Our university group studies how turtles swim and handle things. We want a small tethered swimming robot built like a turtle: front limbs that paddle and grasp, rear limbs that steer.

1. Five robots a year, which we assemble and repair ourselves. Parts and outside work: at most €4,000 each.
2. At most 7.5 kg in air. One person lifts it out of the water by its tether.
3. With its front limbs spread it must fit our 1.25 m wide tank lane.
4. Every limb swings 80° fore and aft or side to side, goes 50° up and down from level, and turns 45° each way about its length when level. A full stroke, out and back, takes 3 s.
5. Each hand can hold a 0.2 kg sample under water; samples have a density of 1.2 at most.
6. Without using its limbs it goes from floating to sinking within 4 minutes, and at rest it tips its nose 30° up or down.
7. 15 minutes of hard swimming on its own 7.4 V two-cell lithium batteries.
8. Pool and fresh water, 5 m deep, IP68.
9. Students must see a leak or a loose wire without opening anything.
10. It connects to our 8 mm tether, which carries RS-485, a stop line and the current of a two-cell charger. After a stop the limbs go dead and the robot surfaces by itself.
11. A battery is changed in 15 minutes with hand tools, the rest of the hull staying shut.

Our workshop has lathes, mills, saws, a laser cutter, filament and resin printers and a welding bench. Nearby firms offer sheet metal, casting, moulding, powder printing, grinding, anodising, springs and circuit boards, and we buy standard parts from catalogues.

The designer's answer:

## What a stroke costs in torque

The lane sets the reach. With the front roots 174 mm from the centre line and 373 mm from root to fingertip, the span is 2 × (174 + 373) = 1,094 mm.

I size the stroke for a 90° swing in 1.5 s, which peaks at 1.65 rad/s. A blade 80 mm wide and 0.372 m long, broadside to the water with a drag coefficient of 1.2, needs ½ × 1000 × 1.2 × 0.08 × 1.65² × 0.372⁴/4 = 0.63 N m at the root. Flapping 120° about the wrist in the same time needs about 0.56 N m. A rear fin ends 0.241 m from its root and needs less.

A standard 40 × 20 mm waterproof servo gives 0.96 N m rated and 3 N m at stall. One type therefore drives all fourteen limb and hand axes. That serves the cost aim and leaves one spare to stock.

## Choices of layout

| Question | Chosen | Alternative, and why it loses |
|---|---|---|
| Hull | three clear tubes, Ø85 and two Ø60, 332 mm long | one tube of equal volume is Ø120; every battery change would open all of it |
| Pitch trim | the batteries slide | separate weights of 0.25 kg bring 6.7 kg to 6.95 kg, more than the 6.9 L displaced: it would sink unless other ballast came out |
| Ballast | 300 mL bladder and pump | a piston in the Ø77 bore needs 64 mm of stroke and a sliding seal |
| Root drive | servo beside the axis, wire rope 1:1 | a servo on the axis stacks 36.5 mm on a 75 mm yoke, and its own bearings carry the limb |
| Wrist | both servos in the yoke, bevel gears | a twist servo beyond the bend axis adds 64 g to the swinging hand |

The tubes lie 112 mm apart, which leaves 9 mm between the Ø118 and Ø88 caps. Two cross frames hold them through sponge squeezed from 3 to 2 mm. At 0.12 MPa that puts 0.12 × 30/2 = 1.8 MPa into the thinnest seat, and 2.5 MPa on a tube 0.4 mm over size, however hard the frame screws are driven.

## Level at rest, tipped on purpose

The weight lies an estimated 1.7 mm below the centre of buoyancy, with two steel keel plates under the front brackets. Righting torque is 66 N × 1.7 mm = 0.11 N m. That is little, and it is what lets small batteries tip the hull. Each 125 g pack travels 84.5 mm. Both packs at one end give 0.25 × 9.81 × 0.042 = 0.10 N m, or about 43°.

A 22 mm gear motor at 210 rpm turns a Tr6 × 2 screw, so the carriage moves 7 mm/s.

The middle tube holds the boards, the bladder and a reversible peristaltic pump. At 100 mL/min the bladder fills in 3 minutes.

## Limbs with their motors inboard

**Root.** The rope runs at 9.6 mm radius: 0.96/0.0096 = 100 N rated, 312 N at stall. Its swaged fittings hold 500 N. Disc springs put 40 N on it and take up slack as it beds in. The yoke turns on steel sleeves in 6 × 8 plastic bushes. Stall and preload together put up to 350 N on one bush: 350/(6 × 6) = 10 MPa.

**Wrist.** Each servo has a 15 mm horn and a push rod that forms a parallelogram with a 15 mm crank. One rod bends the carrier. The other turns a side gear, which meshes with the hand's or fin's gear. Both have 28 teeth of module 1.75. Stall puts 3/0.021 = 143 N on a tooth. With a 10 mm face, a mean module of 1.5 and a form factor of 0.39 that is 24 MPa, half of sintered nylon's 48 MPa or so, which it bears for a stall but not as a steady load; the servo's rating puts 8 MPa there. The price of this wrist is that bend and twist share the side gear's ±60°.

## A paddle that closes into a hand

A separate gripper would drag on every stroke, so the flipper itself is three jointed fingers of four, six and five links. One tendon closes each finger. The other pulls every hinge against a stop at straight, which stiffens the paddle.

All hinges should turn alike, so each finger's sheave has 1.5 mm of radius per hinge: 6, 9 and 7.5 mm. Half a turn of the middle sheave draws π × 9 = 28.3 mm, or 4.7 mm a hinge. That is 60° at a 4.5 mm arm.

A spring drives each sheave, so a blocked finger yields while the others close. Three springs fully wound take 3 × 261 = 783 N mm, under the servo's 960.

## Pieces, materials and processes

Five robots a year cannot pay for mould tools within €4,000. Most pieces of irregular shape are sintered nylon, and the other mechanical pieces are turned or cut from stock.

| Pieces | Material | Process, and what it asks |
|---|---|---|
| Tubes | acrylic | sawn, ends turned, annealed |
| Flanges | acrylic | laser-cut, tapped, cemented on |
| Caps | aluminium 6061-T6 | turned, drilled, anodised |
| Root drums, spools | aluminium 6061-T6 | turned, spline broached |
| Couplings, guide rods | aluminium 6061-T6 | turned; rods anodised |
| Trim rings | aluminium 6061-T6 | turned from thick tube, anodised |
| Rack spacers | aluminium 6063-T6 | sawn tube |
| Frames, brackets, yokes, carriers, gears, palms, links, tips, sheaves, fin holders, rack and trim mounts | PA12 | sintered; running bores drilled or reamed |
| Wrist shafts | stainless 316 | turned, ground |
| Root sleeves | stainless 316 | turned |
| Rope anchors | stainless 316 | sawn bar, drilled, slotted |
| Keel plates | stainless 316 | laser-cut |
| Trim plates | mild steel | laser-cut, painted |
| Wrist spacers | acetal | turned |
| Fins | polypropylene | laser-cut sheet |
| Gaskets, grip blocks | foam | laser-cut |
| Boards | FR4 | etched, populated |

Bought: servos, gear motors and screws, pump, bladder, batteries, ball links, bushes, springs, ropes, penetrators and fasteners.

## Seals, wires and the stop

Each cap has two radial O-rings of 2.5 mm cord in a 2 mm gap, a squeeze of 20%. Wet pivots run unsealed.

The middle rear cap takes the tether and six cables: one for each limb and one for each side tube. Two screws inside clamp the tether's strands, so lifting (69 N with the bladder full) does not pull on the cores. The hand servo's lead is tied on the yoke and on the palm, with a 100 mm loop between to follow the wrist.

All servos at stall draw 14 × 3.1 = 43 A. Each limb has a 15 A switch, above a front limb's 12.4 A. The stop line cuts limbs and trim but leaves the controller and pump alive to empty the bladder.

## Building and opening it

1. Press in bushes and inserts; build the yokes, wrists, hands and fins.
2. Fit the root servos and yokes in their brackets, then tension the ropes.
3. Build the racks on the rear caps, slide them into the tubes, close up and test under vacuum.
4. Screw the frames round the tubes, add the limbs, pot the cable splices and trim in water.

For a battery, unplug the side cable, take off the rear limb (four screws) and the cap (six), and draw the rack aft. The other two tubes stay shut.

## Against the brief

| Need | Verdict |
|---|---|
| Five a year, €4,000 | not costed; one servo type and tool-free processes serve it, but parts and outside work must be priced before release |
| 7.5 kg, lifted by tether | 6.7 kg, an estimate to be weighed; clamp to be pull-tested |
| 1.25 m lane | met, 1,094 mm |
| 80° swing | met, 90° on each limb; the rear fins must swing in step, as flat fins meet if both turn more than about 15° inward |
| 50° up and down | met, 55° at the worse end with the hand untwisted |
| 45° turn when level | met, 55° at the worse end |
| 3 s stroke | met by sum, 0.63 of 0.96 N m; to be tested in water |
| 0.2 kg in each hand | grip to be tested; see below |
| Float to sink in 4 min | 3 min at the pump's rating; the buoyancy is an estimate, to be tested |
| Nose 30° up or down | about 43°, to be tested |
| 15 min | 4.4 Ah/13.9 A = 19 min on the full nominal charge with every servo at its rating, but only 15 min with a fifth kept in reserve; a stroke's mean current has to be worked out; to be tested |
| 5 m, IP68 | the water adds under 1 MPa to the sponge's 2.5 MPa in the tubes, where acrylic bears about 5 MPa for years; seals and servos to be tested |
| Visible inside | missed: the tubes are clear, but the frames hide 16 mm near each end, and the caps' aluminium spigots the last 14 mm. Before release the frames with their sponge need sight openings over the wires they cover; how much the frames can lose and still carry the limbs has to be worked out, and so has a view of the wires inside the spigots. The model lacks these openings. The tape is clear, as a black one would hide three 19 mm bands of each side tube. A trim ring hides 20 mm of each, from 86 mm or more ahead of the tube's middle; with the batteries run aft their carriages end at 53 mm, and no wire lies under a ring |
| Tether; surfaces after a stop | connections met, with a gland for 8 mm cable and a 3 A fuse for the charger's 2 A; surfacing rests on an estimated 200 g of lift with the bladder empty, to be tested |
| Battery in 15 min | to be timed |

Weak spots that stay open:
- A 0.2 kg sample weighs 0.33 N in water. Held out level in one hand it heels the hull with 0.33 × 0.371 = 0.12 N m, more than the hull's 0.11. It must be carried with the hand bent down and the batteries run aft, and the hull still tilts by an estimated 30°. The group has yet to say whether that will do; if not, the keel plates must hang lower, at some cost in pitch.
- If all power fails with the bladder full, the robot stays down and is raised by its tether. Unless the group agrees to that, over 0.1 kg of its present ballast, as weighed under water, must be made to drop without power.
- The servos have no brakes and hold only under power; whether a sample may be lost at a stop is a question for the group.
- Changing a hand servo means cutting three ties and a potted splice; a sealed plug would spare the potting, if the users want one.

design.py (build123d, millimetres) builds the pieces and their assembly, and ends with product, the parts list, where each made piece names the folder of its shop programs. Its other words: bodies: what moves as one, the first standing still; joins: how the copies of a body hold; joints: a tree, each at 0 in the pose drawn; stops: copies that meet at the end of a range; loops: pins that close a linkage; couples: gears, screws, belts and cables; springs: their two ends; cables: drawn only; order: each copy with the way it comes from, and how far; show: about six seconds of the product at work; yearly: how many are made in a year; spec: the ratings, loads, sizes and flows of such a product; drives: what moves each axis; tools: tool points with their payload; balances: it walks, flies, swims or balances. Part 1 of 4:

FILE: design.py
"""Turtle swimming robot: three pressure tubes, two grasping front limbs and two rear fins."""
import functools
import math

from build123d import *


# ---------------------------------------------------------------- hull
AXIS_Z = 59  # tube axes above the floor
MID_D, MID_BORE, MID_SEAT = 85, 77, 79
SIDE_D, SIDE_BORE, SIDE_SEAT = 60, 54, 56
TUBE_END = 166  # half a tube's length
TUBE_PITCH = 112
SEAT_DEPTH, SEAT_LEAD, SEAT_RUNOUT = 17, 0.7, 4  # O-ring seat in each tube end
MID_CAP_D, SIDE_CAP_D = 118, 88
FLANGE_T, GLUE_GAP, END_TURNED = 8, 0.2, 0.6  # cast tube strays by 0.4, so each end is turned under size for its flange
CAP_T, CAP_SCREWS, CAP_SCREW_INSET = 3.5, 6, 6
GASKET_T, GASKET_SQUEEZED = 1.5, 1  # closed-cell foam, which six M3 screws can squeeze
SPIGOT_L, SPIGOT_PLAY, SPIGOT_WALL = 15, 0.2, 3.2
RING_CORD, GROOVE_DEPTH, GROOVE_W, GROOVES = 2.5, 2, 3.3, (4, 9)  # two radial O-rings an end
REAR_FLOOR = 8  # the rear caps carry the racks
CAP_Y = TUBE_END + GASKET_SQUEEZED
FLOOR_Y = -(CAP_Y + CAP_T - REAR_FLOOR)
PORT_THREAD_D, TETHER_THREAD_D, PORT_PLAY, PORT_CIRCLE = 10, 14, 0.2, 27  # M10 penetrators round the tether's M14
MID_REAR_PORTS = [(0, 0)] + [(PORT_CIRCLE * math.cos(math.radians(60 * k)), PORT_CIRCLE * math.sin(math.radians(60 * k))) for k in range(6)]
MID_FRONT_PORTS = [(0, 20), (-20, 0), (20, 0), (0, -20)]  # hose, depth sensor, switch, vent
SIDE_PORT, SOCKET_PORT = (0, -12), (0, -13)  # a side tube's vent, and the M14 socket for its cable
CONNECTOR_D, CONNECTOR_NOSE, CONNECTOR_SLEEVE, CONNECTOR_KNEE, CONNECTOR_BOOT, CONNECTOR_ANGLE = 12, 14, 17, 20, 16, 45  # the cable's angled plug comes off under the rear bracket
WIDE_PORTS = [MID_REAR_PORTS[0], SOCKET_PORT]
TETHER_ANCHORS, STRAND_D = [(0, -16), (0, 16)], 1  # inside the cap, two screws clamp the tether's aramid strands
TRIM_RING_D, TRIM_RING_L, TRIM_RING_BORE, TRIM_RIBS, TRIM_GROOVE = 76, 20, 60.8, 4, 1.5
RIB_BREAK = 0.3  # the chamfer on each rib's edges
TRIM_RING_Y = {-1: 86, 1: 106}
TAPE_W, TAPE_T, TAPE_ARC = 19, 0.4, 250
TAPE_Y = {-1: (66, -62, -92), 1: (84, -62, -88)}
TIE_W, TIE_T, SIDE_TIE_Y, MID_TIE_Y = 3.6, 1, -92, -135

# ---------------------------------------------------------------- cross frames and root brackets
FRAME_Y, FRAME_T, FRAME_END, FRAME_BAND, WEB_H = 150, 16, 162, 8, 7.5
FRAME_SHOULDER = (151, 38, 4)  # outboard of each pedestal: x, z, radius
# A frame touches its tubes only through sponge liners, at 0.12 MPa: 2 MPa in the wall of a seat, and 2.5 on a tube 0.4 over
LINER_W, LINER_T, LINER_SQUEEZED, LINER_GROOVE, FRAME_PLAY = 12, 3, 2, 12.4, 0.6
WEB_SCREWS = [(62.5, -4), (56, 3.5), (69, 3.5), (156, 0)]
LIMB_X, BRACKET_W, BRACKET_SCREW_PITCH = 119, 55, 12.5
PEDESTAL_Z, BRACKET_Z, PAD_Z, FORK_Z = 45, 52, 47, 39
BRACKET_START, BRACKET_EDGE = 140, 1.8
REAR_ROOT = (LIMB_X, -284)
REAR_STEP, REAR_END, REAR_SERVO_Y = 230, 294, 211
REAR_WINDOWS = [(159, 179), (201, 219), (234, 272)]
WINDOW_W = 38
FRONT_ROOT = (174, 250)
FRONT_STEP, FRONT_END, FRONT_SERVO_Y = 220, 273, 209.7
FRONT_WINDOW = (157, 196)
SPARE_HOLE, SPARE_HOLE_D = (17.5, 144.5), 3  # in the right bracket only
ARC_BAND, PAD_X0, PAD_X1, PAD_Y0 = 6.5, 161, 185, 231
KEEL_W, KEEL_L, KEEL_T, KEEL_Y = 51, 60, 5, 142  # under each front bracket: it floats level, its weight 1.7 mm below its buoyancy
BUSH_BORE, BUSH_D, BUSH_FLANGE_D, BUSH_FLANGE_T, ROOT_BUSH_L = 6, 8, 12, 1, 6  # flanged plain bushes 6 x 8
ROOT_SLEEVE_L, ROOT_SLEEVE_BORE, ROOT_SLEEVE_PLAY, ROOT_INSERT_D, ROOT_INSERT_L = 7, 4.2, 0.03, 5, 8  # on an M4 screw

# ---------------------------------------------------------------- standard servo: 40 x 20, holes 49.5 x 10, 25-tooth spline
SERVO_L, SERVO_W, SERVO_H, SERVO_AXIS = 40, 20, 36.5, 10  # SERVO_AXIS: output from the middle of the case
EARS_L, EAR_TOP, EAR_T, EAR_PITCH, EAR_ACROSS, EAR_HOLE = 54.4, 9.8, 2.4, 49.5, 10, 4.5
SPLINE_D, SPLINE_ROOT, SPLINE_TEETH, SPLINE_FOOT, SPLINE_TOP, SPLINE_PLAY = 5.9, 5.3, 25, 1.5, 5.2, 0.02
SERVO_RATED, SERVO_STALL, SERVO_STALL_AMPS = 0.96, 3, 3.1  # N m, N m, A
SERVO_PLAY, EAR_ROOM, EAR_PILOT, EAR_PILOT_DEPTH, SERVO_WALL = 0.3, 28.4, 2.7, 7.8, 2.5
SMALL_PILOT, DRIVER_ROOM = 2.3, 7
HORN_FOOT, HORN_T, HORN_W, HORN_HUB, HORN_TOP = 2.2, 3, 6.2, 8.4, 6.4
DRUM_D, DRUM_ROOT, DRUM_T, DRUM_GROOVE, CORD_D, CORD_Z = 21, 18, 4, 1.6, 1.2, 35
CORD_R, DRUM_ROOM = (DRUM_ROOT + CORD_D) / 2, 24  # the room lets the slack cord over the rim of the servo's drum
# The root cord is a ready-made wire rope that pulls 100 N at the servo's rating and 312 N at its stall
BALL_POCKET, BALL_SUNK = 3, 2.4  # a ball swaged on its middle lies in the servo's drum
NIPPLE_D, NIPPLE_L, NIPPLE_PLAY, NIPPLE_LUG, NIPPLE_ANGLE, FRONT_TIE_ANGLE = 5, 5, 0.2, 9, 42, 45  # a barrel on one end lies in a lug of the yoke's drum
REAR_DIVE, FRONT_DIVE, DIVE_R, DIVE_BORE, CORD_BALL = -38, 22, 10, 3.6, 3  # the other end has a ball, and goes down over a saddle (28 MPa at stall), 2.7 or more from the horns' nuts
SADDLE, REAR_POST, FRONT_POST = (-3.4, 9), ((-9, 7), (-2, 4)), ((-3, 2), (11, 17))  # the saddle's sides, and the post that takes its load to the floor
ANCHOR_W, ANCHOR_L, ANCHOR_THREAD, ANCHOR_EYE, ANCHOR_EYE_Z, ANCHOR_SLOT = 6, 18, 10, 3.3, 14.4, 1.5  # the ball hooks into it, in line with its screw
ANCHOR_Z, ANCHOR_PLAY, ANCHOR_WALL, ANCHOR_TOP = -28, 0.2, 2, -11  # the screw sets it within 3 either way
WASHER_D, WASHER_T, DISC_D, DISC_STACK = 9, 0.8, 8, 1.25  # disc springs, set 0.25 short of flat, keep 40 N on the cord and follow 1 of bedding
REAR_WAY, FRONT_WAY = (-120, -60), (25, 50)  # round the root, where a bracket's lower plate leaves room for that screw
ROOT_SERVO_Z = CORD_Z - SPLINE_FOOT - DRUM_T / 2

# ---------------------------------------------------------------- yokes: rows of x, y0, y1, half height, corner radius (trailing, leading)
YOKE_H, YOKE_WALL, COLLAR_Z = 32, 3, 37.7
FORK_HALF, PRONG_HALF, GEAR_ROOM = 31, 38, 27
REAR_WRIST, REAR_BRIDGE, REAR_SERVO_X = 66, (40, 21, 56), 17  # bridge: x, half width, x where it meets the prongs
REAR_YOKE = [(-12, -22, 22, 29, 6), (-8, -29, 29, 31.5, 6), (0, -35, 35, 32, 5), (12, -38, 38, 32, 5), (40, -38, 38, 32, 5),
             (52, -38, 38, 30, 4), (62, -38, 38, 24.5, 3), (72, -38, 38, 17, 2.5), (80, -38, 38, 10, 2.5), (85, -37.5, 37.5, 4, 2)]
LUG_T, LUG_OUT = 4, 56.5
FRONT_WRIST, FRONT_BRIDGE, FRONT_OFFSET, FRONT_SERVO_X = 58, (45, 26, 52), 16, (14, -15)
FRONT_YOKE = [(-38, -2, 34, 26, 8, 12), (-33, -14, 39, 30.5, 8, 15), (-22, -22, 42, 32, 5, 17), (-6, -29, 45, 32, 3, 20), (10, -35, 49, 32, 3, 22),
              (25, -36, 52, 32, 3, 22), (36, -29, 54, 31.5, 3, 18), (46, -24, 54, 30, 3, 10), (58, -22, 54, 23, 3, 4), (69, -22, 54, 13, 3, 3),
              (77, -21.5, 53.5, 4, 2, 2)]
YOKE_VENT, EDGE_VENT, YOKE_VENT_D = (28, -7), (37, -23), 2
SPANNER_WINDOW, SOCKET_HOLE = (21, 34, 17), 12  # ways to the nuts on the horns: under a rear yoke, and in a front yoke's leading wall
STOP_REACH, STOP_SWING, STOP_GAP = 16.5, 61, 5  # lugs beside each horn stop it before its ball link can jam; they end blunt at a gap on the yoke's middle plane
HORN_LUG = HORN_FOOT + HORN_T - 0.3  # the lugs' height over the servo's case, just under the horn's
LINK_ROOM, LINK_WINDOW, HORN_WINDOW = 15, 23, 8.5  # ahead of a servo its ball link sweeps; there a window opens the wall between a front yoke's two servos
PATCH, PATCH_T, PATCH_X, PATCH_SUNK = 18, 2, 24, 0.8

# ---------------------------------------------------------------- wrist
MODULE, TEETH, FACE_W, BACKLASH, PRESSURE_ANGLE = 1.75, 28, 10, 0.3, 20
GEAR_DISH, GEAR_BACK, GEAR_HUB, SPIGOT_D, SPIGOT_END = 19.5, 28, 29.9, 15, 35.5
GEAR_SCREWS = [(x, y) for x in (-8.5, 8.5) for y in (-8, 8)]
GEAR_SCREW_HOLE, GEAR_SCREW_HEAD = 3.6, 6.5  # ISO 273 coarse and DIN 974, so that the spigot alone centres the gear
CRANK_R, CRANK_LEAN = 15, 360 / TEETH
ROD_Y, BALL_W, BALL_D, EYE_D, EYE_W, CUP_D, CUP_L, CUP_THREAD = 13, 5, 6.4, 8.4, 4, 5, 20, 8
SERVO_Y = ROD_Y + BALL_W / 2 + HORN_T + HORN_FOOT  # top of a wrist servo's case, from the limb's middle
CRANK_SWING = 60  # each way from square to its push rod
CARRIER_R, CARRIER_HALF, NOSE_END = 14, 8.5, 18.8
SHAFT_D, SHAFT_PLAY, SHAFT_L, SHAFT_PIN = BUSH_BORE, 0.02, 73, 3.5  # they run in the same bushes as the roots
STUB_FOOT, STUB_PIN, STUB_HEAD_D, STUB_HEAD_T, STUB_PLAY = 4.6, 8, 8, 1.2, 0.1
NECK_D, NECK_W, PIN_ASIDE = 4.6, 2.3, 3.3  # each shaft's pin passes through a groove at its side, whichever way the shaft is turned
SLEEVE_D, SLEEVE_BORE, SPACER_D, SPACER_STEP, END_PLAY = 8.4, 6.1, 12, 18, 0.05  # the spacer is faced to leave this play in its fork
CRADLE_D, CRADLE_T = 18, 2.4
PIN_D, PIN_RUN, PIN_L, PIN_DRILL = 2, 2.4, 24, 2.05  # sintered pin holes are drilled out: to the middle of the pins' H12, or to clear a free pin's 2.28
INSERT_D, INSERT_L, INSERT_HOLE, INSERT_BOSS, CRANK_INSERT_L = 4, 5, 7, 8.4, 12  # heat-set inserts M3
M3_CLEAR, LEAD_IN = 3.4, 0.4

# ---------------------------------------------------------------- fin
HOLDER_D, HOLDER_DISC, HOLDER_END, HOLDER_W, HOLDER_T = 40, 38, 67, 38, 10
FIN_T, FIN_ROOT, FIN_FLARE, FIN_WIDE, FIN_TIP, FIN_CORNER = 1.5, 43, 30, 135, 175, 18
FIN_SLOT = FIN_T + 0.2
FIN_SCREWS = [(x, y) for x in (50, 62) for y in (-11.5, 11.5)]

# ---------------------------------------------------------------- hand: rows of x, y0, y1, half height, trailing and leading radius
PALM_H, PALM_FLAT, PALM_END = 12.8, 93, 130
PALM = [(GEAR_BACK, -26, 26, 14, 5, 7), (40, -27, 31, 14, 4, 9), (60, -27, 41, 13.8, 3.5, 10), (78, -27, 51, 13.2, 3, 7), (PALM_FLAT, -27, 53, PALM_H, 2.5, 2.5)]
PALM_WINDOW = (39, 82, -13, 22)
PALM_CREASE, PALM_FACET, PALM_STEP = [(37, 24), (PALM_FLAT, 7)], 2, [(56, 39), (76, 46)]  # on the back, and in the leading edge
HAND_SERVO = (54.3, 6.8)  # its output and the top of its case
SPOOL_D, SPOOL_L, SPOOL_BORE, SPOOL_RECESS, SPLINE_HOLE, SPOOL_ROOM = 8.4, 31, 3.2, (6, 1.8), 6, -23.2
# Each finger has its own sheave on the spool, 1.5 of radius for each of its hinges, so that all hinges turn alike
SHEAVE_R = {"leading": 6, "middle": 9, "trailing": 7.5}
SHEAVE_D, SHEAVE_BORE, SHEAVE_T, SHEAVE_GROOVE, SHEAVE_HUB, SHEAVE_PITCH, SHEAVE_PLAY, KNOT_NOTCH = 20, 8.6, 2.8, 1.2, 14, 9.3, 0.3, 2.5
# A spring drives each sheave to close: a blocked finger gives way by GRIP_GIVE and presses with 119 to 261 N mm, 783 for three, under the servo's rating
GRIP_WIRE, GRIP_HOLE, GRIP_MEAN, GRIP_COILS, GRIP_PRELOAD, GRIP_GIVE, GRIP_PLAY = 1.3, 1.4, 19, 3.28, 50, 60, 0.3
# It is 19.5 across as fitted. Wound to the end of its give it is 6 long in a seat of 6.5, and its bore is 16.1 on a hub of 14
GRIP_FITTED, GRIP_WOUND = (GRIP_COILS + angle / 360 for angle in (GRIP_PRELOAD, GRIP_PRELOAD + GRIP_GIVE))
GRIP_OUTSIDE, GRIP_BORE, GRIP_L = GRIP_MEAN * GRIP_COILS / GRIP_FITTED + GRIP_WIRE, GRIP_MEAN * GRIP_COILS / GRIP_WOUND - GRIP_WIRE, GRIP_WIRE * (GRIP_WOUND + 1)
# The tendons are braided UHMWPE, which slides on nylon at 0.1: in a full grasp the middle finger's last hinge has 60 N mm left over its return spring
TENDON_D, TENDON_ARM, DUCT_D, DUCT_MOUTH = 0.8, 4.5, 1.6, 1  # the duct begins close behind its pin, so that 60 degrees take 4.7 of either tendon
CHANNEL_W, CHANNEL_BEND, CHANNEL_TURNS, CHANNEL_END, PALM_VENT = 5, 12, {"leading": 97, "middle": 100, "trailing": 97}, 117, 3
KNUCKLE, FINGER_PITCH, MIDDLE_Y, LINK_W = 139, 26.5, 13, 26
BASE_L, BASE_H, LINK_L, LINK_H, TONGUE_W, TONGUE_R, SHOULDER, HINGE_PLAY = 39, 8, 26, 7, 9, 6.5, 8.6, 0.25
FORK_DEPTH = TONGUE_R + 0.6
LEAD_EDGES = (13, 10.5, 8)  # the leading finger narrows from link to link
LEAD_TIP = [(SHOULDER, -13, 8, 7, 2), (20, -11.5, 6, 6.3, 2.5), (38, -8, 1.5, 4.2, 2), (57, -4, -1, 1.4, 1)]
MIDDLE_TIP = [(SHOULDER, -13, 13, 7, 2), (18, -13, 10.5, 6.2, 2.5), (26, -13, 5, 4.2, 2), (32, -12.5, -3, 2, 1.5)]
TRAIL_TIP = [(SHOULDER, -13, 13, 7, 2), (22, -13, 13, 6.2, 2), (44, -12.5, 13, 4, 2), (58, -7, 12, 1.8, 1.4)]
KNOT_X, KNOT_D = 15.5, 5
TAKE_UP_SEAT, TAKE_UP_WALL, TAKE_UP_NUT, TAKE_UP_POCKET = -10.3, 2, -5, (6.6, 5.8)  # in each tip a screw draws a nut, and with it the opening tendon
HINGE_STOP = 60  # a chin in each fork ends its hinge's curl
RETURN_WIRE, RETURN_COIL, RETURN_L, RETURN_SEAT, RETURN_LEG, RETURN_ROOM = 0.6, 6.2, 3.8, 4.2, 11, 3.5  # a spring in each hinge straightens it with 9 to 22 N mm; its length is as wound
CURL = 180  # the spool's turn that would bring every hinge to its chin
LIP_Z = 4  # a lip on the back of each fork stops its hinge at straight, so that the opening tendon stiffens the flipper
BLOCK_L, BLOCK_W, BLOCK_T, BLOCK_PITCH = 35, 9.6, 8, 10
PALM_BLOCKS = {-1: 8, 1: 6}  # on the window's face and on the back

# ---------------------------------------------------------------- ties of the hand servo's lead: the place on a face, the way out of that face, the way toward the servo
CORE_D = 1.4  # one core of a lead
LEAD_TIE_W, LEAD_TIE_D, LEAD_TIE_HEAD = 2.5, 5, (3.5, 4.5)  # standard 2.5 cable tie, drawn shut round the lead and a printed bar
TUNNEL_SUNK, TUNNEL_PLAY, TUNNEL_WALL = 1, 0.5, 2  # a curved tunnel leads the tie round that bar, whose axis lies under the face
TUNNEL_D, TUNNEL_W = LEAD_TIE_D + 2 * (TIE_T + TUNNEL_PLAY), LEAD_TIE_W + TUNNEL_PLAY
FLOOR_TIE = ((36, -8, -31.5), (0, 0, -1), (0, 1, 0))  # under a front yoke, where the root's slack ends
PRONG_TIE = ((FRONT_WRIST - 9, FRONT_OFFSET + PRONG_HALF, 0), (0, 1, 0), (1, 0, 0))  # on its leading prong, just behind the bend axis
PALM_TIE = ((34, 28.6, 0), (-0.4, 1, 0), (0, 0, -1))  # on the palm's leading edge, so that the servo's boot takes no pull

# ---------------------------------------------------------------- inside the tubes
RACK_RODS = [(x, z) for x in (-27, 27) for z in (-18, 18)]
RACK_ROD_L, RACK_THREAD = 283, 4.5
SPACER_OD, SPACER_WALL = 5, 0.8
RACK_SPACERS = {"Cap spacer": 45, "Board spacer": 16, "Support spacer": 23, "Bladder spacer": 176}
BOARD_D, BOARD_T, BOARD_HOLE, BOARD_NOTCH = 74, 1.6, 3.2, 10
SUPPORT_T, SUPPORT_HUB, SUPPORT_ARM = 5, 13, 7
PUMP_AT, PUMP_WALL, PUMP_EAR, PUMP_SCREWS, PUMP_MOTOR = (-9, 23, -4), 3, 3.5, 19, 24  # from the front support's rear face
# The bladder lies limp, in folds: rows of y, radius over the folds and between them. Full, it is 54 across and holds 300 ml.
BLADDER = [(-20, 8, 8), (-26, 16, 9), (-36, 21.5, 8.5), (-65, 22, 8.3), (-100, 22, 8.3), (-135, 21.5, 8), (-155, 18, 6.5), (-167, 11, 4), (-172, 4, 2.5)]
BLADDER_FOLDS, BLADDER_WALL = 5, 0.5
FULL_SWITCH, SWITCH_SIZE, SWITCH_HOLES, SWITCH_LEVER, SWITCH_ARM_T = (31.5, -13), (7, 18.5, 5.3), 13, (24.5, -42), 5  # the full bladder lifts its lever
GUIDE_X, GUIDE_Z, GUIDE_D, GUIDE_L, GUIDE_THREADS = 17, 5, 4, 300, (7.5, 10)
SCREW_Z, LEAD_SCREW_D, LEAD, LEAD_SCREW_L = 8, 6, 2, 228
MOTOR_D, MOTOR_L, MOTOR_FACE, MOTOR_PCD, MOTOR_SHAFT, MOTOR_SHAFT_D = 22, 54, -99, 17, 14, 4
MOUNT_START, MOUNT_WALL, MOUNT_STOP, MOUNT_FOOT = -121, 3, -66, 3
COUPLING_D, COUPLING_L, COUPLING_Y = 13, 20, -93
CARRIAGE_Y, CARRIAGE_PLATES, PACK_PLAY = -28, (7, 4), 3
PACK_L, PACK_W, PACK_H, PACK_TOP, TRAY_T, TIES = 105, 34, 17, -1, 2, (30, 89)  # standard 2200 mAh pack, 105 x 34 x 17
FUSE_SIZE, FUSE_AT = (7, 15, 15), (-9, 102)  # on the pack
CARRIAGE_L = PACK_L + PACK_PLAY + sum(CARRIAGE_PLATES)
LEAD_EAR = (20, -7)  # the pack's leads are tied into an ear at each side of the carriage
HOME_AT, HOME_SIZE, MAGNET_SIZE = (14.5, 11.5), (5, 12), (4, 2)  # a Hall switch finds the carriage's magnet just short of the rear stop
NUT_D, NUT_FLANGE, NUT_SCREWS = 9, 21, 7.5
END_PLATE_Y, END_PLATE_T, END_STOP = FLOOR_Y + MOUNT_FOOT + GUIDE_L, 5, 3

POSE = {"front left": (30, -4, -5, 12), "front right": (32, -1, 1, 6), "rear left": (7, 0, 14, 0), "rear right": (18, 0, 0, 0)}
FRONT_SWEEP, REAR_SWEEP = (-42, 48), (-45, 45)

UP = (Align.CENTER, Align.CENTER, Align.MIN)
CUT = Mode.SUBTRACT


# ================================================================ features
def facing(origin, z, x=None):
    return Plane(origin=origin, z_dir=z, x_dir=x).location


def half_section(points):
    """The face to revolve about Z, through points (radius, z)."""
    return Face(Wire.make_polygon([(r, 0, z) for r, z in points]))


def block(xs, ys, zs, mode=Mode.ADD):
    with Locations((sum(xs) / 2, sum(ys) / 2, sum(zs) / 2)):
        Box(abs(xs[1] - xs[0]), abs(ys[1] - ys[0]), abs(zs[1] - zs[0]), mode=mode)


def boss(d, start, end, mode=Mode.ADD):
    along = Vector(end) - Vector(start)
    with Locations(facing(start, along)):
        Cylinder(d / 2, along.length, align=UP, mode=mode)


def hole(d, start, end):
    boss(d, start, end, CUT)


def seat(d, mouth, floor):
    """A bore with a lead-in chamfer at its mouth."""
    along = Vector(floor) - Vector(mouth)
    outline = [(0, 0), (d / 2 + LEAD_IN, 0), (d / 2, LEAD_IN), (d / 2, along.length), (0, along.length)]
    add(facing(mouth, along) * Solid.revolve(half_section(outline), 360, Axis.Z), mode=CUT)


def tie_place(tie, side=1):
    """The middle of a tie's bar: x points out of the face, z along the lead."""
    at, out, along = ((x, side * y, z) for x, y, z in tie)
    return facing(at, along, out) * Pos(-TUNNEL_SUNK, 0, 0)


def tie_tunnel(tie, pad=False):
    """A tie is threaded through it from outside. pad: a thin wall is thickened behind it"""
    with Locations(tie_place(tie)):
        if pad:
            Box(TUNNEL_D / 2 + TUNNEL_WALL, TUNNEL_D + 2 * TUNNEL_WALL, TUNNEL_W + 2 * TUNNEL_WALL, align=(Align.MAX, Align.CENTER, Align.CENTER))
    outline = [(LEAD_TIE_D / 2, -TUNNEL_W / 2), (TUNNEL_D / 2, -TUNNEL_W / 2), (TUNNEL_D / 2, TUNNEL_W / 2), (LEAD_TIE_D / 2, TUNNEL_W / 2)]
    add(tie_place(tie) * Solid.revolve(half_section(outline), 360, Axis.Z), mode=CUT)


def between(rows, count):
    """Rows at even steps, on smooth curves through the given ones that never overshoot."""
    steps = [math.hypot(b[0] - a[0], max(abs(v - u) for u, v in zip(a[1:4], b[1:4]))) for a, b in zip(rows, rows[1:])]
    rates = [[(v - u) / h for u, v in zip(a, b)] for a, b, h in zip(rows, rows[1:], steps)]
    slopes = [rates[0], *([2 * p * q / (p + q) if p * q > 0 else 0 for p, q in zip(a, b)] for a, b in zip(rates, rates[1:])), rates[-1]]
    out = []
    for i in range(count):
        s, k = i * sum(steps) / (count - 1), 0
        while k < len(steps) - 1 and s > steps[k]:
            s, k = s - steps[k], k + 1
        t, h = s / steps[k], steps[k]
        out.append([(1 + 2 * t) * (1 - t) ** 2 * a + t * (1 - t) ** 2 * h * p + t * t * (3 - 2 * t) * b + t * t * (t - 1) * h * q
                    for a, b, p, q in zip(rows[k], rows[k + 1], slopes[k], slopes[k + 1])])
    return out


def section(x, y0, y1, h, r0, r1=None):
    """A rounded outline across X: y0 to y1 wide, h above and below the middle."""
    edges, corners = [], [(y1, h, r1 or r0, 0), (y0, h, r0, 90), (y0, -h, r0, 180), (y1, -h, r1 or r0, 270)]
    arcs = []
    for y, z, r, start in corners:
        mid = math.radians(start + 45)
        cy, cz = y - math.copysign(r, math.cos(mid)), z - math.copysign(r, math.sin(mid))
        arcs.append([Vector(x, cy + r * math.cos(math.radians(start + a)), cz + r * math.sin(math.radians(start + a))) for a in (0, 45, 90)])
    for arc, following in zip(arcs, arcs[1:] + arcs[:1]):
        edges += [Edge.make_three_point_arc(*arc), Edge.make_line(arc[2], following[0])]
    return Face(Wire(edges))


def sections(rows, count):
    return [section(*row) for row in between(rows, count)]


def spline_outline(play=0):
    """25-tooth servo spline."""
    return [(((SPLINE_ROOT if k % 2 else SPLINE_D) / 2 + play) * math.cos(k * math.pi / SPLINE_TEETH),
             ((SPLINE_ROOT if k % 2 else SPLINE_D) / 2 + play) * math.sin(k * math.pi / SPLINE_TEETH)) for k in range(2 * SPLINE_TEETH)]


def spline_face(z, play=0):
    return Face(Wire.make_polygon([(x, y, z) for x, y in spline_outline(play)]))


def bolt_circle(cap_d):
    r = cap_d / 2 - CAP_SCREW_INSET
    return [(r * math.cos(2 * math.pi * k / CAP_SCREWS), r * math.sin(2 * math.pi * k / CAP_SCREWS)) for k in range(CAP_SCREWS)]


def jack_holes(cap_d):
    """Two of its own screws, driven into these against the flange, push a cap off its O-rings"""
    return [(0, s * (cap_d / 2 - CAP_SCREW_INSET)) for s in (-1, 1)]


# ================================================================ hull
def tube(d, bore, seat_d):
    turned = (d - END_TURNED) / 2
    end = [(bore / 2, TUBE_END - SEAT_DEPTH - SEAT_RUNOUT), (seat_d / 2, TUBE_END - SEAT_DEPTH), (seat_d / 2, TUBE_END - 2), (seat_d / 2 + SEAT_LEAD, TUBE_END),
           (turned, TUBE_END), (turned, TUBE_END - FLANGE_T), (d / 2, TUBE_END - FLANGE_T)]
    with BuildPart() as part:
        revolve(half_section(end + [(r, -z) for r, z in reversed(end)]), Axis.Z)
    return part.part


def make_middle_tube():
    return tube(MID_D, MID_BORE, MID_SEAT)


def make_side_tube():
    return tube(SIDE_D, SIDE_BORE, SIDE_SEAT)


def bolted_ring(d, bore, thickness, holes, more=()):
    with BuildPart() as part:
        with BuildSketch():
            Circle(d / 2)
            Circle(bore / 2, mode=CUT)
            with Locations(*bolt_circle(d), *more):
                Circle(holes / 2, mode=CUT)
        extrude(amount=thickness)
    return part.part


def make_middle_flange():
    return bolted_ring(MID_CAP_D, MID_D - END_TURNED + GLUE_GAP, FLANGE_T, 3)


def make_side_flange():
    return bolted_ring(SIDE_CAP_D, SIDE_D - END_TURNED + GLUE_GAP, FLANGE_T, 3)


def make_middle_gasket():
    return bolted_ring(MID_CAP_D, MID_SEAT + 2, GASKET_T, M3_CLEAR, jack_holes(MID_CAP_D))


def make_side_gasket():
    return bolted_ring(SIDE_CAP_D, SIDE_SEAT + 2, GASKET_T, M3_CLEAR, jack_holes(SIDE_CAP_D))


def port_d(x, y):
    return (TETHER_THREAD_D if (x, y) in WIDE_PORTS else PORT_THREAD_D) + PORT_PLAY


def cap(d, seat_d, floor, ports, rods=()):
    """z = 0 lies on the gasket; the spigot points to -z."""
    spigot, root, inside = (seat_d - SPIGOT_PLAY) / 2, seat_d / 2 - GROOVE_DEPTH, seat_d / 2 - SPIGOT_WALL
    outline = [(0, CAP_T), (d / 2 - 0.5, CAP_T), (d / 2, CAP_T - 0.5), (d / 2, 0), (spigot, 0)]
    for g in GROOVES:
        outline += [(spigot, -g), (root, -g), (root, -g - GROOVE_W), (spigot, -g - GROOVE_W)]
    outline += [(spigot, 1 - SPIGOT_L), (spigot - 0.5, -SPIGOT_L), (inside, -SPIGOT_L), (inside, CAP_T - floor), (0, CAP_T - floor)]
    with BuildPart() as part:
        revolve(half_section(outline), Axis.Z)
        with Locations(*bolt_circle(d)):
            Hole(M3_CLEAR / 2)
        with Locations(*jack_holes(d)):
            Hole(1.5)
        for x, y in ports:
            hole(port_d(x, y), (x, y, CAP_T), (x, y, CAP_T - floor))
        for x, y in rods:  # blind M3 holes for the rack and the tether's anchors
            hole(3, (x, y, CAP_T - floor), (x, y, CAP_T - floor + RACK_THREAD + 0.75))
            hole(2.5, (x, y, CAP_T - floor), (x, y, CAP_T - floor + RACK_THREAD + 1.5))
    return part.part


GUIDE_RODS = [(-GUIDE_X, GUIDE_Z), (GUIDE_X, GUIDE_Z)]
CAPS = {"middle rear": (MID_CAP_D, MID_SEAT, REAR_FLOOR, MID_REAR_PORTS, RACK_RODS + TETHER_ANCHORS), "middle front": (MID_CAP_D, MID_SEAT, CAP_T, MID_FRONT_PORTS, []),
        "side rear": (SIDE_CAP_D, SIDE_SEAT, REAR_FLOOR, [SOCKET_PORT], GUIDE_RODS), "side front": (SIDE_CAP_D, SIDE_SEAT, CAP_T, [SIDE_PORT], [])}


def make_middle_rear_cap():
    return cap(*CAPS["middle rear"])


def make_middle_front_cap():
    return cap(*CAPS["middle front"])


def make_side_rear_cap():
    return cap(*CAPS["side rear"])


def make_side_front_cap():
    return cap(*CAPS["side front"])


def trim_grooves():
    return [TRIM_RING_L * k / TRIM_RIBS - TRIM_GROOVE / 2 for k in range(1, TRIM_RIBS)]


def make_trim_ring():
    r, inside = TRIM_RING_D / 2, TRIM_RING_BORE / 2
    outline = [(inside, 0.5), (inside + 0.5, 0), (r - 1, 0), (r, 1)]
    for z in trim_grooves():
        outline += [(r, z - RIB_BREAK), (r - RIB_BREAK, z), (r - TRIM_GROOVE, z), (r - TRIM_GROOVE, z + TRIM_GROOVE), (r - RIB_BREAK, z + TRIM_GROOVE), (r, z + TRIM_GROOVE + RIB_BREAK)]
    outline += [(r, TRIM_RING_L - 1), (r - 1, TRIM_RING_L), (inside + 0.5, TRIM_RING_L), (inside, TRIM_RING_L - 0.5)]
    with BuildPart() as part:
        revolve(half_section(outline), Axis.Z)
        hole(4, (inside - 1, 0, TRIM_RING_L / 2), (r + 1, 0, TRIM_RING_L / 2))  # nylon M4 set screw underneath
    return part.part


def bracket_screws(count):
    return [BRACKET_SCREW_PITCH * k for k in {2: (-1, 1), 3: (-1, 0, 1)}[count]]


def make_frame_half():
    inner, outer, (shoulder_x, shoulder_z, shoulder_r) = LIMB_X - BRACKET_W / 2, LIMB_X + BRACKET_W / 2, FRAME_SHOULDER
    pedestal = [(inner - 6, 0), (shoulder_x, 0), (shoulder_x, shoulder_z), (outer, shoulder_z), (outer, PEDESTAL_Z), (inner, PEDESTAL_Z), (inner - 6, 26)]
    with BuildPart() as part:
        with BuildSketch(Plane.XZ) as outline:
            Circle(MID_D / 2 + FRAME_BAND)
            with Locations((-TUBE_PITCH, 0), (TUBE_PITCH, 0)):
                Circle(SIDE_D / 2 + FRAME_BAND)
            Rectangle(2 * FRAME_END, 2 * WEB_H)
            for s in (-1, 1):
                Polygon(*[(s * x, z) for x, z in pedestal][::s], align=None)
                fillet(outline.vertices().sort_by_distance((s * shoulder_x, shoulder_z))[0], shoulder_r)
            fillet([v for v in outline.vertices() if abs(v.Y - WEB_H) < 0.01], 2)
            Rectangle(3 * FRAME_END, 2 * MID_D, align=(Align.CENTER, Align.MAX), mode=CUT)
        extrude(amount=FRAME_T / 2, both=True)
        for x, d in ((-TUBE_PITCH, SIDE_D), (0, MID_D), (TUBE_PITCH, SIDE_D)):
            hole(d + 2 * FRAME_PLAY, (x, -FRAME_T, 0), (x, FRAME_T, 0))
            hole(d + 2 * LINER_SQUEEZED, (x, -LINER_GROOVE / 2, 0), (x, LINER_GROOVE / 2, 0))
        for s in (-1, 1):
            for x, y in WEB_SCREWS:
                hole(M3_CLEAR, (s * x, y, 0), (s * x, y, WEB_H + 2))
            for x in bracket_screws(3):
                hole(INSERT_D, (s * LIMB_X + x, 0, PEDESTAL_Z), (s * LIMB_X + x, 0, PEDESTAL_Z - INSERT_HOLE))
    return part.part


# ================================================================ root brackets
SCREW_SUNK = 2.5
EAR_SEAT = ROOT_SERVO_Z - EAR_TOP
EAR_HOLES = [(x, y) for x in (-EAR_PITCH / 2, EAR_PITCH / 2) for y in (-EAR_ACROSS / 2, EAR_ACROSS / 2)]


def root_servo_room(y):
    """The root servo comes in from the front and rises into a closed collar; its four screws go in from below, through notches in the lower plate"""
    half, wide, pad = SERVO_L / 2 + SERVO_PLAY, SERVO_W / 2 + SERVO_PLAY, EAR_PITCH / 2 + 3.75
    front = y + wide + SERVO_WALL
    block((-pad, pad), (y - wide, y + wide - 1), (EAR_SEAT, ROOT_SERVO_Z))
    block((-half - SERVO_WALL, half + SERVO_WALL), (y, front), (EAR_SEAT, ROOT_SERVO_Z))
    block((-BRACKET_W, BRACKET_W), (y - wide, front), (-FORK_Z, EAR_SEAT), CUT)
    block((-half, half), (y - wide, y + wide), (EAR_SEAT, ROOT_SERVO_Z), CUT)
    block((-half, half), (y - wide, front), (ROOT_SERVO_Z, FORK_Z + 3), CUT)
    hole(DRUM_D + 1, (SERVO_AXIS, y, EAR_SEAT - 8), (SERVO_AXIS, y, ROOT_SERVO_Z))
    hole(DRUM_ROOM, (SERVO_AXIS, y, ROOT_SERVO_Z), (SERVO_AXIS, y, FORK_Z + 3))
    for x, dy in EAR_HOLES:  # the front two run out through the upper plate
        hole(EAR_PILOT, (x, y + dy, EAR_SEAT), (x, y + dy, BRACKET_Z if dy > 0 else EAR_SEAT + EAR_PILOT_DEPTH))
    with BuildSketch(Plane.XY.offset(-BRACKET_Z)) as notches:
        with Locations(*[(s * (EAR_PITCH + DRIVER_ROOM) / 2, y) for s in (-1, 1)]):
            RectangleRounded(2 * DRIVER_ROOM, EAR_ACROSS + DRIVER_ROOM, 3)
    extrude(notches.sketch, amount=BRACKET_Z - FORK_Z, mode=CUT)


def bracket_holes(y, count, root, screw_way):
    with BuildSketch(Plane.XY.offset(-PAD_Z)) as notch:
        with Locations(root):
            SlotArc(Edge.make_circle(math.hypot(CORD_R, DIVE_R), start_angle=screw_way[0], end_angle=screw_way[1]), WASHER_D + 1)
    extrude(notch.sketch, amount=PAD_Z - FORK_Z, dir=(0, 0, 1), mode=CUT)
    for s in (-1, 1):
        for x in bracket_screws(count):
            hole(M3_CLEAR, (x, y, s * PEDESTAL_Z), (x, y, s * BRACKET_Z))
            hole(6, (x, y, s * (BRACKET_Z - SCREW_SUNK)), (x, y, s * BRACKET_Z))
        seat(BUSH_D, (*root, s * FORK_Z), (*root, s * PAD_Z))


def slab(ys, half_height, corner):
    with BuildPart() as part:
        with BuildSketch():
            with Locations((0, sum(ys) / 2)):
                RectangleRounded(BRACKET_W, abs(ys[1] - ys[0]), corner)
        extrude(amount=half_height, both=True)
        fillet([e for f in part.faces().filter_by(Axis.Z) for e in f.edges()], BRACKET_EDGE)
    return part.part


def window(ys, zs):
    """An opening across a bracket's plate."""
    with BuildSketch(Plane.XY.offset(zs[0])) as outline:
        with Locations((0, sum(ys) / 2)):
            RectangleRounded(WINDOW_W, abs(ys[1] - ys[0]), 3)
    extrude(outline.sketch, amount=zs[1] - zs[0], mode=CUT)


def make_rear_bracket():
    """x = 0 is the limb's line; y and z are the hull's."""
    face, back = -REAR_SERVO_Y + SERVO_W / 2 + 1, -REAR_SERVO_Y - SERVO_W / 2 - 5
    with BuildPart() as part:
        add(slab((-BRACKET_START, -REAR_STEP), BRACKET_Z, 6))
        add(slab((-REAR_SERVO_Y, -REAR_END), PAD_Z, 7))
        block((-BRACKET_W, BRACKET_W), (face, 0), (-PEDESTAL_Z, PEDESTAL_Z), CUT)
        block((-BRACKET_W, BRACKET_W), (back, -2 * REAR_END), (-FORK_Z, FORK_Z), CUT)
        root_servo_room(-REAR_SERVO_Y)
        block((-8, SERVO_AXIS + 12), (back, -REAR_SERVO_Y), (CORD_Z - 2, CORD_Z + 2), CUT)  # way for the cord
        for y0, y1 in REAR_WINDOWS:
            window((-y0, -y1), (FORK_Z, BRACKET_Z))
        for y0, y1 in REAR_WINDOWS[::2]:
            window((-y0, -y1), (-BRACKET_Z, -FORK_Z))
        hole(2, (0, -FRAME_Y, PEDESTAL_Z), (0, -FRAME_Y, BRACKET_Z))
        bracket_holes(-FRAME_Y, 2, (0, REAR_ROOT[1]), REAR_WAY)
    return part.part


def front_bracket():
    half, radius = BRACKET_W / 2, FRONT_END - FRONT_STEP
    x0, x1 = PAD_X0 - LIMB_X, PAD_X1 - LIMB_X
    with BuildPart() as arm:
        with BuildSketch() as plan:
            with BuildLine():
                RadiusArc((-half, FRONT_STEP), (radius - half, FRONT_END), radius)
                Polyline((radius - half, FRONT_END), (x1, FRONT_END), (x1, PAD_Y0), (half, PAD_Y0), (half, FRONT_SERVO_Y), (-half, FRONT_SERVO_Y), (-half, FRONT_STEP))
            make_face()
            fillet([v for v in plan.vertices() if v.X > half - 0.01 and v.Y > FRONT_STEP], 5)
        extrude(amount=PAD_Z, both=True)
        fillet([e for f in arm.faces().filter_by(Axis.Z) for e in f.outer_wire().edges() if e.center().Y > FRONT_SERVO_Y + 0.1], BRACKET_EDGE)
        with BuildSketch() as sector:
            with BuildLine():
                RadiusArc((ARC_BAND - half, FRONT_STEP), (radius - half, FRONT_END - ARC_BAND), radius - ARC_BAND)
                Polyline((radius - half, FRONT_END - ARC_BAND), (x0, FRONT_END - ARC_BAND), (x0, PAD_Y0 + ARC_BAND), (half - ARC_BAND, PAD_Y0 + ARC_BAND),
                         (half - ARC_BAND, FRONT_STEP), (ARC_BAND - half, FRONT_STEP))
            make_face()
            fillet([v for v in sector.vertices() if v.X > x0 - 0.01], 2)
            fillet([v for v in sector.vertices() if abs(v.X - half + ARC_BAND) < 0.01 and v.Y > PAD_Y0], 8)
        extrude(amount=PAD_Z, both=True, mode=CUT)
    with BuildPart() as part:
        add(slab((BRACKET_START, FRONT_STEP), BRACKET_Z, 5))
        add(arm.part)
        block((-BRACKET_W, BRACKET_W), (0, FRONT_WINDOW[1]), (-PEDESTAL_Z, PEDESTAL_Z), CUT)
        block((-BRACKET_W, 2 * BRACKET_W), (FRONT_STEP, 2 * FRONT_END), (-FORK_Z, FORK_Z), CUT)
        block((2 - half, half - 2), (FRONT_STEP - 2, FRONT_STEP + 8), (-PAD_Z, -FORK_Z))  # this web joins the lower arm past the notches
        root_servo_room(FRONT_SERVO_Y)
        block((0, BRACKET_W), (FRONT_SERVO_Y - 6, FRONT_STEP), (ROOT_SERVO_Z, FORK_Z), CUT)  # way for the cord
        window(FRONT_WINDOW, (PEDESTAL_Z, BRACKET_Z))
        window(FRONT_WINDOW, (-BRACKET_Z, -PEDESTAL_Z))
        bracket_holes(FRAME_Y, 3, (FRONT_ROOT[0] - LIMB_X, FRONT_ROOT[1]), FRONT_WAY)
    return part.part


def make_right_front_bracket():
    with BuildPart() as part:
        add(front_bracket())
        hole(SPARE_HOLE_D, (*SPARE_HOLE, PEDESTAL_Z), (*SPARE_HOLE, BRACKET_Z))
    return part.part


def make_left_front_bracket():
    with BuildPart() as part:
        add(mirror(front_bracket(), Plane.YZ, mode=Mode.PRIVATE))
    return part.part


def keel_holes():
    return [(x, FRAME_Y) for x in bracket_screws(3)]


def make_keel_plate():
    """x and y as on the bracket"""
    with BuildPart() as part:
        with BuildSketch():
            with Locations((0, KEEL_Y + KEEL_L / 2)):
                RectangleRounded(KEEL_W, KEEL_L, 4)
            with Locations(*keel_holes()):
                Circle(M3_CLEAR / 2, mode=CUT)
        extrude(amount=KEEL_T)
    return part.part


def make_root_sleeve():
    """Clamped to the yoke by its screw, it turns in the bracket's bush"""
    with BuildPart() as part:
        Cylinder((BUSH_BORE - ROOT_SLEEVE_PLAY) / 2, ROOT_SLEEVE_L, align=UP)
        chamfer(part.edges().group_by(Axis.Z)[-1], 0.3)
        Hole(ROOT_SLEEVE_BORE / 2)
    return part.part


def drum_outline():
    r, root, low = DRUM_D / 2, DRUM_ROOT / 2, (DRUM_T - DRUM_GROOVE) / 2
    return [(r, 0), (r, low), (root, low), (root, low + DRUM_GROOVE), (r, low + DRUM_GROOVE), (r, DRUM_T)]


def make_root_drum():
    with BuildPart() as part:
        revolve(half_section([(0, 0), *drum_outline(), (0, DRUM_T)]), Axis.Z)
        extrude(spline_face(0, SPLINE_PLAY), amount=DRUM_T, dir=(0, 0, 1), mode=CUT)
        hole(BALL_POCKET, (DRUM_D / 2, 0, DRUM_T / 2), (DRUM_D / 2 - BALL_SUNK, 0, DRUM_T / 2))
    return part.part


def make_cord_anchor():
    """The cord's ball goes into its eye from the side and the cord into the slot; the yoke's shaft then shuts both"""
    with BuildPart() as part:
        Box(ANCHOR_W, ANCHOR_W, ANCHOR_L, align=UP)
        hole(4, (0, 0, 0), (0, 0, ANCHOR_THREAD))
        hole(3.3, (0, 0, 0), (0, 0, ANCHOR_THREAD + 1.1))
        hole(ANCHOR_EYE, (0, -ANCHOR_W, ANCHOR_EYE_Z), (0, ANCHOR_W, ANCHOR_EYE_Z))
        block((-ANCHOR_SLOT / 2, ANCHOR_SLOT / 2), (-ANCHOR_W, ANCHOR_W), (ANCHOR_EYE_Z, ANCHOR_L), CUT)
    return part.part


# ================================================================ yokes
def square_twist(wrist, servo_x):
    """The twist at which the lower crank stands square to its rod."""
    return round(CRANK_LEAN - math.degrees(math.atan2(SERVO_AXIS, wrist - servo_x)))


def horn_middle(wrist, x, z):
    """The way that a horn points in the middle of its swing, for a servo at x whose output lies at height z."""
    lean = math.radians(CRANK_LEAN - (z > 0) * square_twist(wrist, x))
    return Vector(-math.sin(lean), 0, -math.copysign(math.cos(lean), z))

def horn_sweep(at, depth):
    """The room that a horn swings in; at: its output, with x along the middle of its swing."""
    with BuildSketch(at) as fan:
        ends = [Vector(2 * CRANK_R, 0).rotate(Axis.Z, angle) for angle in (-STOP_SWING, 0, STOP_SWING)]
        Polygon((0, 0), *((end.X, end.Y) for end in ends), align=None)
        for end in ends[::2]:
            with Locations(end / 2):
                Rectangle(end.length, HORN_W, rotation=math.degrees(math.atan2(end.Y, end.X)))
        Circle(CRANK_R + HORN_W / 2 + 0.5, mode=Mode.INTERSECT)
    extrude(fan.sketch, amount=depth, mode=CUT)


def dive(angle, side=1):
    """The saddle's centre, under the place where the cord leaves the yoke's drum: x runs along the cord."""
    return Rot(0, 0, side * angle) * Pos(CORD_R, 0, CORD_Z - DIVE_R) * Rot(0, 0, side * 90)


def anchor_at(angle, side=1):
    return tuple((dive(angle, side) * Pos(DIVE_R, 0, 0)).position)[:2]


def over_saddle(d, start, drop):
    """A round section that lies on the saddle from an angle past its top, and then hangs down."""
    r = DIVE_R + (d - CORD_D) / 2
    with BuildPart() as part:
        with BuildLine(Plane.XZ) as path:
            CenterArc((0, 0), r, 90 - start, start - 90)
            Line((r, 0), (r, -drop))
        with BuildSketch(Plane(Rot(0, start, 0) * facing((0, 0, r), (1, 0, 0), (0, 0, 1)))):
            Circle(d / 2)
        sweep(path=path.line)
    return part.part


def cord_ways(tie, leaves, post):
    """A lug for the cord's nipple. A saddle for its other end, whose channel passes the ball and lets out the yoke's air. A shaft in the floor for the anchor"""
    low, top, anchor = CORD_Z - DRUM_GROOVE / 2, CORD_Z + NIPPLE_L / 2, anchor_at(leaves)
    with BuildSketch(Plane(dive(leaves) * facing((0, SADDLE[1], 0), (0, -1, 0), (1, 0, 0)))) as saddle:
        Circle(DIVE_R + CORD_D)
        Rectangle(3 * DIVE_R, DIVE_R - DRUM_GROOVE / 2, align=(Align.CENTER, Align.MIN), mode=Mode.INTERSECT)
        with Locations((-DIVE_R / 4, 0)):
            Rectangle(2 * DIVE_R, 3 * DIVE_R, align=(Align.MIN, Align.CENTER), mode=Mode.INTERSECT)
    extrude(saddle.sketch, amount=SADDLE[1] - SADDLE[0])
    block(*post, (1 - YOKE_H, YOKE_H - 1))
    with Locations(Rot(0, 0, tie + NIPPLE_ANGLE)):
        boss(NIPPLE_LUG, (CORD_R, 0, YOKE_H - 1), (CORD_R, 0, top))
        hole(NIPPLE_D + NIPPLE_PLAY, (CORD_R, 0, top - NIPPLE_L), (CORD_R, 0, top))
        block((CORD_R, CORD_R + NIPPLE_LUG), (-DRUM_GROOVE / 2, DRUM_GROOVE / 2), (low, top), CUT)
    add(make_ring(DRUM_ROOT, 2 * (CORD_R + NIPPLE_LUG), low, low + DRUM_GROOVE), mode=CUT)
    add(dive(leaves) * over_saddle(DIVE_BORE, 0, 1), mode=CUT)
    for wall, zs, mode in ((ANCHOR_WALL, (1 - YOKE_H, ANCHOR_TOP), Mode.ADD), (0, (-COLLAR_Z, ANCHOR_TOP), CUT)):
        block(*([c + s * (ANCHOR_W / 2 + ANCHOR_PLAY + wall) for s in (-1, 1)] for c in anchor), zs, mode)
    hole(WASHER_D + 0.6, (*anchor, -COLLAR_Z), (*anchor, -YOKE_H))


def yoke(rows, wrist, middle, bridge, servos, pins, patch, cord, rear=False):
    """x runs along the limb from the root axis. servos: x, top of the case, the way its body lies, its output's height (0: either way up).
    pins: the prongs that can pin the shaft. cord: the drum's side away from the root servo at mid sweep, where the cord leaves it, and the post."""
    inside = [(max(x, rows[0][0] + YOKE_WALL), y0 + YOKE_WALL, y1 - YOKE_WALL, h - YOKE_WALL, *(max(r - YOKE_WALL, 2) for r in radii))
              for x, y0, y1, h, *radii in rows if x < bridge[0] + 8]
    half = SERVO_W / 2 + SERVO_PLAY
    with BuildPart() as room:
        loft(sections(inside, 10))
        block((bridge[0] - 100, bridge[0] + 1), (-100, 100), (-YOKE_H, YOKE_H), Mode.INTERSECT)
        block((bridge[0] - 6, bridge[0] + 2), (middle + FORK_HALF, middle + 100), (-YOKE_H, YOKE_H), CUT)
        block((bridge[0] - 6, bridge[0] + 2), (middle - FORK_HALF, middle - 100), (-YOKE_H, YOKE_H), CUT)
        for x, top, way, z in servos:
            block((x - half - SERVO_WALL, x + half + SERVO_WALL), (top + way, top + way * 100), (-YOKE_H, YOKE_H), CUT)
    with BuildPart() as part:
        loft(sections(rows, 16))
        if rear:
            for x, top, way, z in servos:
                with BuildSketch():
                    with Locations((x, way * (LUG_OUT + FORK_HALF - 5) / 2)):
                        RectangleRounded(2 * (half + LUG_T), LUG_OUT - FORK_HALF + 5, LUG_T - 0.8)
                extrude(amount=SERVO_L / 2 + 1, both=True)
        add(room.part, mode=CUT)
        with BuildSketch():
            Polygon((bridge[0], middle - bridge[1]), (bridge[2], middle - FORK_HALF), (2 * wrist, middle - FORK_HALF), (2 * wrist, middle + FORK_HALF),
                    (bridge[2], middle + FORK_HALF), (bridge[0], middle + bridge[1]), align=None)
        extrude(amount=COLLAR_Z, both=True, mode=CUT)
        hole(2 * GEAR_ROOM, (wrist, middle - FORK_HALF, 0), (wrist, middle + FORK_HALF, 0))
        block((bridge[0], wrist), (middle - FORK_HALF, middle + FORK_HALF), (-22, 22), CUT)
        for x, top, way, z in servos:
            face, heights = top - way * HORN_LUG, [z] if z else [-SERVO_AXIS, SERVO_AXIS]
            hole(2 * CRANK_R + EYE_D + 1, (x, face, z / 2), (x, top - way * LINK_ROOM, z / 2))  # sweep of the ball link and its nut
            block((x - STOP_REACH, x + STOP_REACH), (top + way * 8, face), [1.7 * h for h in heights] if rear else (0, 1.7 * z))
            for h in heights:
                horn_sweep(Plane(facing((x, top, h), (0, -way, 0), horn_middle(wrist, x, h))), abs(face - top))
            block((x - STOP_REACH, x + STOP_REACH), (top, face), (-STOP_GAP / 2, STOP_GAP / 2), CUT)
            if not rear:
                nut = Vector(x, top - way * LINK_ROOM, z) + horn_middle(wrist, x, z) * CRANK_R
                hole(SOCKET_HOLE, nut, nut + (0, 2 * PRONG_HALF, 0))
        if not rear:  # the window between the servos: tall for the bend servo's ball link, and down to the stop lug for its horn
            (x, top, way, z), wall = servos[0], servos[1][0] + half
            for start, low in ((HORN_LUG, (z - LINK_WINDOW) / 2), (0, -HORN_WINDOW)):
                block((wall, wall + SERVO_WALL), (top - way * start, top - way * LINK_ROOM), (low, (z + LINK_WINDOW) / 2), CUT)
        for x, top, way, z in servos:
            block((x - half, x + half), (top - way * (HORN_FOOT + HORN_T), top + way * 100), (-SERVO_L / 2 - SERVO_PLAY, SERVO_L / 2 + SERVO_PLAY), CUT)
            block((x - half, x + half), (top + way * EAR_TOP, top + way * 100), (-EAR_ROOM, EAR_ROOM), CUT)
            for dz, dx in EAR_HOLES:
                hole(EAR_PILOT, (x + dx, top + way * EAR_TOP, dz), (x + dx, top + way * (EAR_TOP - EAR_PILOT_DEPTH), dz))
        if rear:
            with BuildSketch(Plane.XY.offset(-YOKE_H - 1)):
                with Locations((sum(SPANNER_WINDOW[:2]) / 2, 0)):
                    RectangleRounded(SPANNER_WINDOW[1] - SPANNER_WINDOW[0], 2 * SPANNER_WINDOW[2], 3)
            extrude(amount=YOKE_WALL + 2, mode=CUT)
        for s in (-1, 1):  # root drum on top, a plain boss below, each with a collar for its bush's flange
            r, low = DRUM_D / 2, CORD_Z - DRUM_GROOVE / 2
            groove = [(r, low), (DRUM_ROOT / 2, low), (DRUM_ROOT / 2, low + DRUM_GROOVE), (r, low + DRUM_GROOVE)] if s > 0 else []
            outline = [(0, YOKE_H - 2), (r, YOKE_H - 2), *groove, (r, COLLAR_Z - 0.6), (BUSH_FLANGE_D / 2, COLLAR_Z - 0.6), (BUSH_FLANGE_D / 2, COLLAR_Z), (0, COLLAR_Z)]
            revolve(half_section([(a, s * b) for a, b in outline]), Axis.Z)
        cord_ways(*cord)
        for s in (-1, 1):
            hole(ROOT_INSERT_D, (0, 0, s * COLLAR_Z), (0, 0, s * (COLLAR_Z - ROOT_INSERT_L - 2)))
        for s in (-1, 1):  # a cradle on each prong holds the side gear or the spacer in line until the shaft is in
            with BuildSketch(Plane(facing((wrist, middle + s * FORK_HALF, 0), (0, -s, 0), (1, 0, 0)))):
                Circle(CRADLE_D / 2)
                Circle(SPACER_D / 2 + 0.15, mode=CUT)
                Rectangle(CRADLE_D, CRADLE_D, align=(Align.MIN, Align.CENTER), mode=CUT)
            extrude(amount=CRADLE_T)
            mouth = Vector(wrist, middle + s * (PRONG_HALF + 0.1), 0)
            seat(SHAFT_D, mouth, (wrist, middle, 0))
            hole(SHAFT_D + 2 * LEAD_IN, mouth, mouth + (0, s, 0))
        for s in pins:
            x, y = wrist - PIN_ASIDE, middle + s * (PRONG_HALF - SHAFT_PIN)
            hole(PIN_D, (x, y, -YOKE_H), (x, y, YOKE_H))
            for up in (-1, 1):  # room for the punch
                hole(PIN_D + 1, (x, y, up * PIN_L / 2), (x, y, up * YOKE_H))
        if patch:
            block((PATCH_X - PATCH / 2 - 0.2, PATCH_X + PATCH / 2 + 0.2), (-PATCH / 2 - 0.2, PATCH / 2 + 0.2), (YOKE_H - PATCH_SUNK, YOKE_H + 1), CUT)
        for vent in [YOKE_VENT] * (not patch) + [EDGE_VENT] * (not rear):
            hole(YOKE_VENT_D, (*vent, YOKE_H - 2 * YOKE_WALL), (*vent, YOKE_H + 1))
        if not rear:
            tie_tunnel(FLOOR_TIE, pad=True)
            tie_tunnel(PRONG_TIE)
    return part.part


REAR_SERVOS = [(REAR_SERVO_X, -SERVO_Y, -1, 0), (REAR_SERVO_X, SERVO_Y, 1, 0)]
FRONT_SERVOS = [(FRONT_SERVO_X[0], FRONT_OFFSET - SERVO_Y, -1, -SERVO_AXIS), (FRONT_SERVO_X[1], FRONT_OFFSET + 2 * ROD_Y - SERVO_Y, -1, SERVO_AXIS)]
REAR_CORD, FRONT_CORD = (0, REAR_DIVE, REAR_POST), (FRONT_TIE_ANGLE, FRONT_DIVE, FRONT_POST)


def make_rear_yoke():
    return yoke(REAR_YOKE, REAR_WRIST, 0, REAR_BRIDGE, REAR_SERVOS, (-1, 1), True, REAR_CORD, rear=True)


def make_right_front_yoke():
    return yoke(FRONT_YOKE, FRONT_WRIST, FRONT_OFFSET, FRONT_BRIDGE, FRONT_SERVOS, (1,), False, FRONT_CORD)


def make_left_front_yoke():
    right = yoke(FRONT_YOKE, FRONT_WRIST, FRONT_OFFSET, FRONT_BRIDGE, FRONT_SERVOS, (1,), True, FRONT_CORD)
    with BuildPart() as part:
        add(mirror(right, Plane.XZ, mode=Mode.PRIVATE))
    return part.part


def make_trim_plate():
    with BuildPart() as part:
        with BuildSketch():
            RectangleRounded(PATCH, PATCH, 1)
        extrude(amount=PATCH_T)
    return part.part
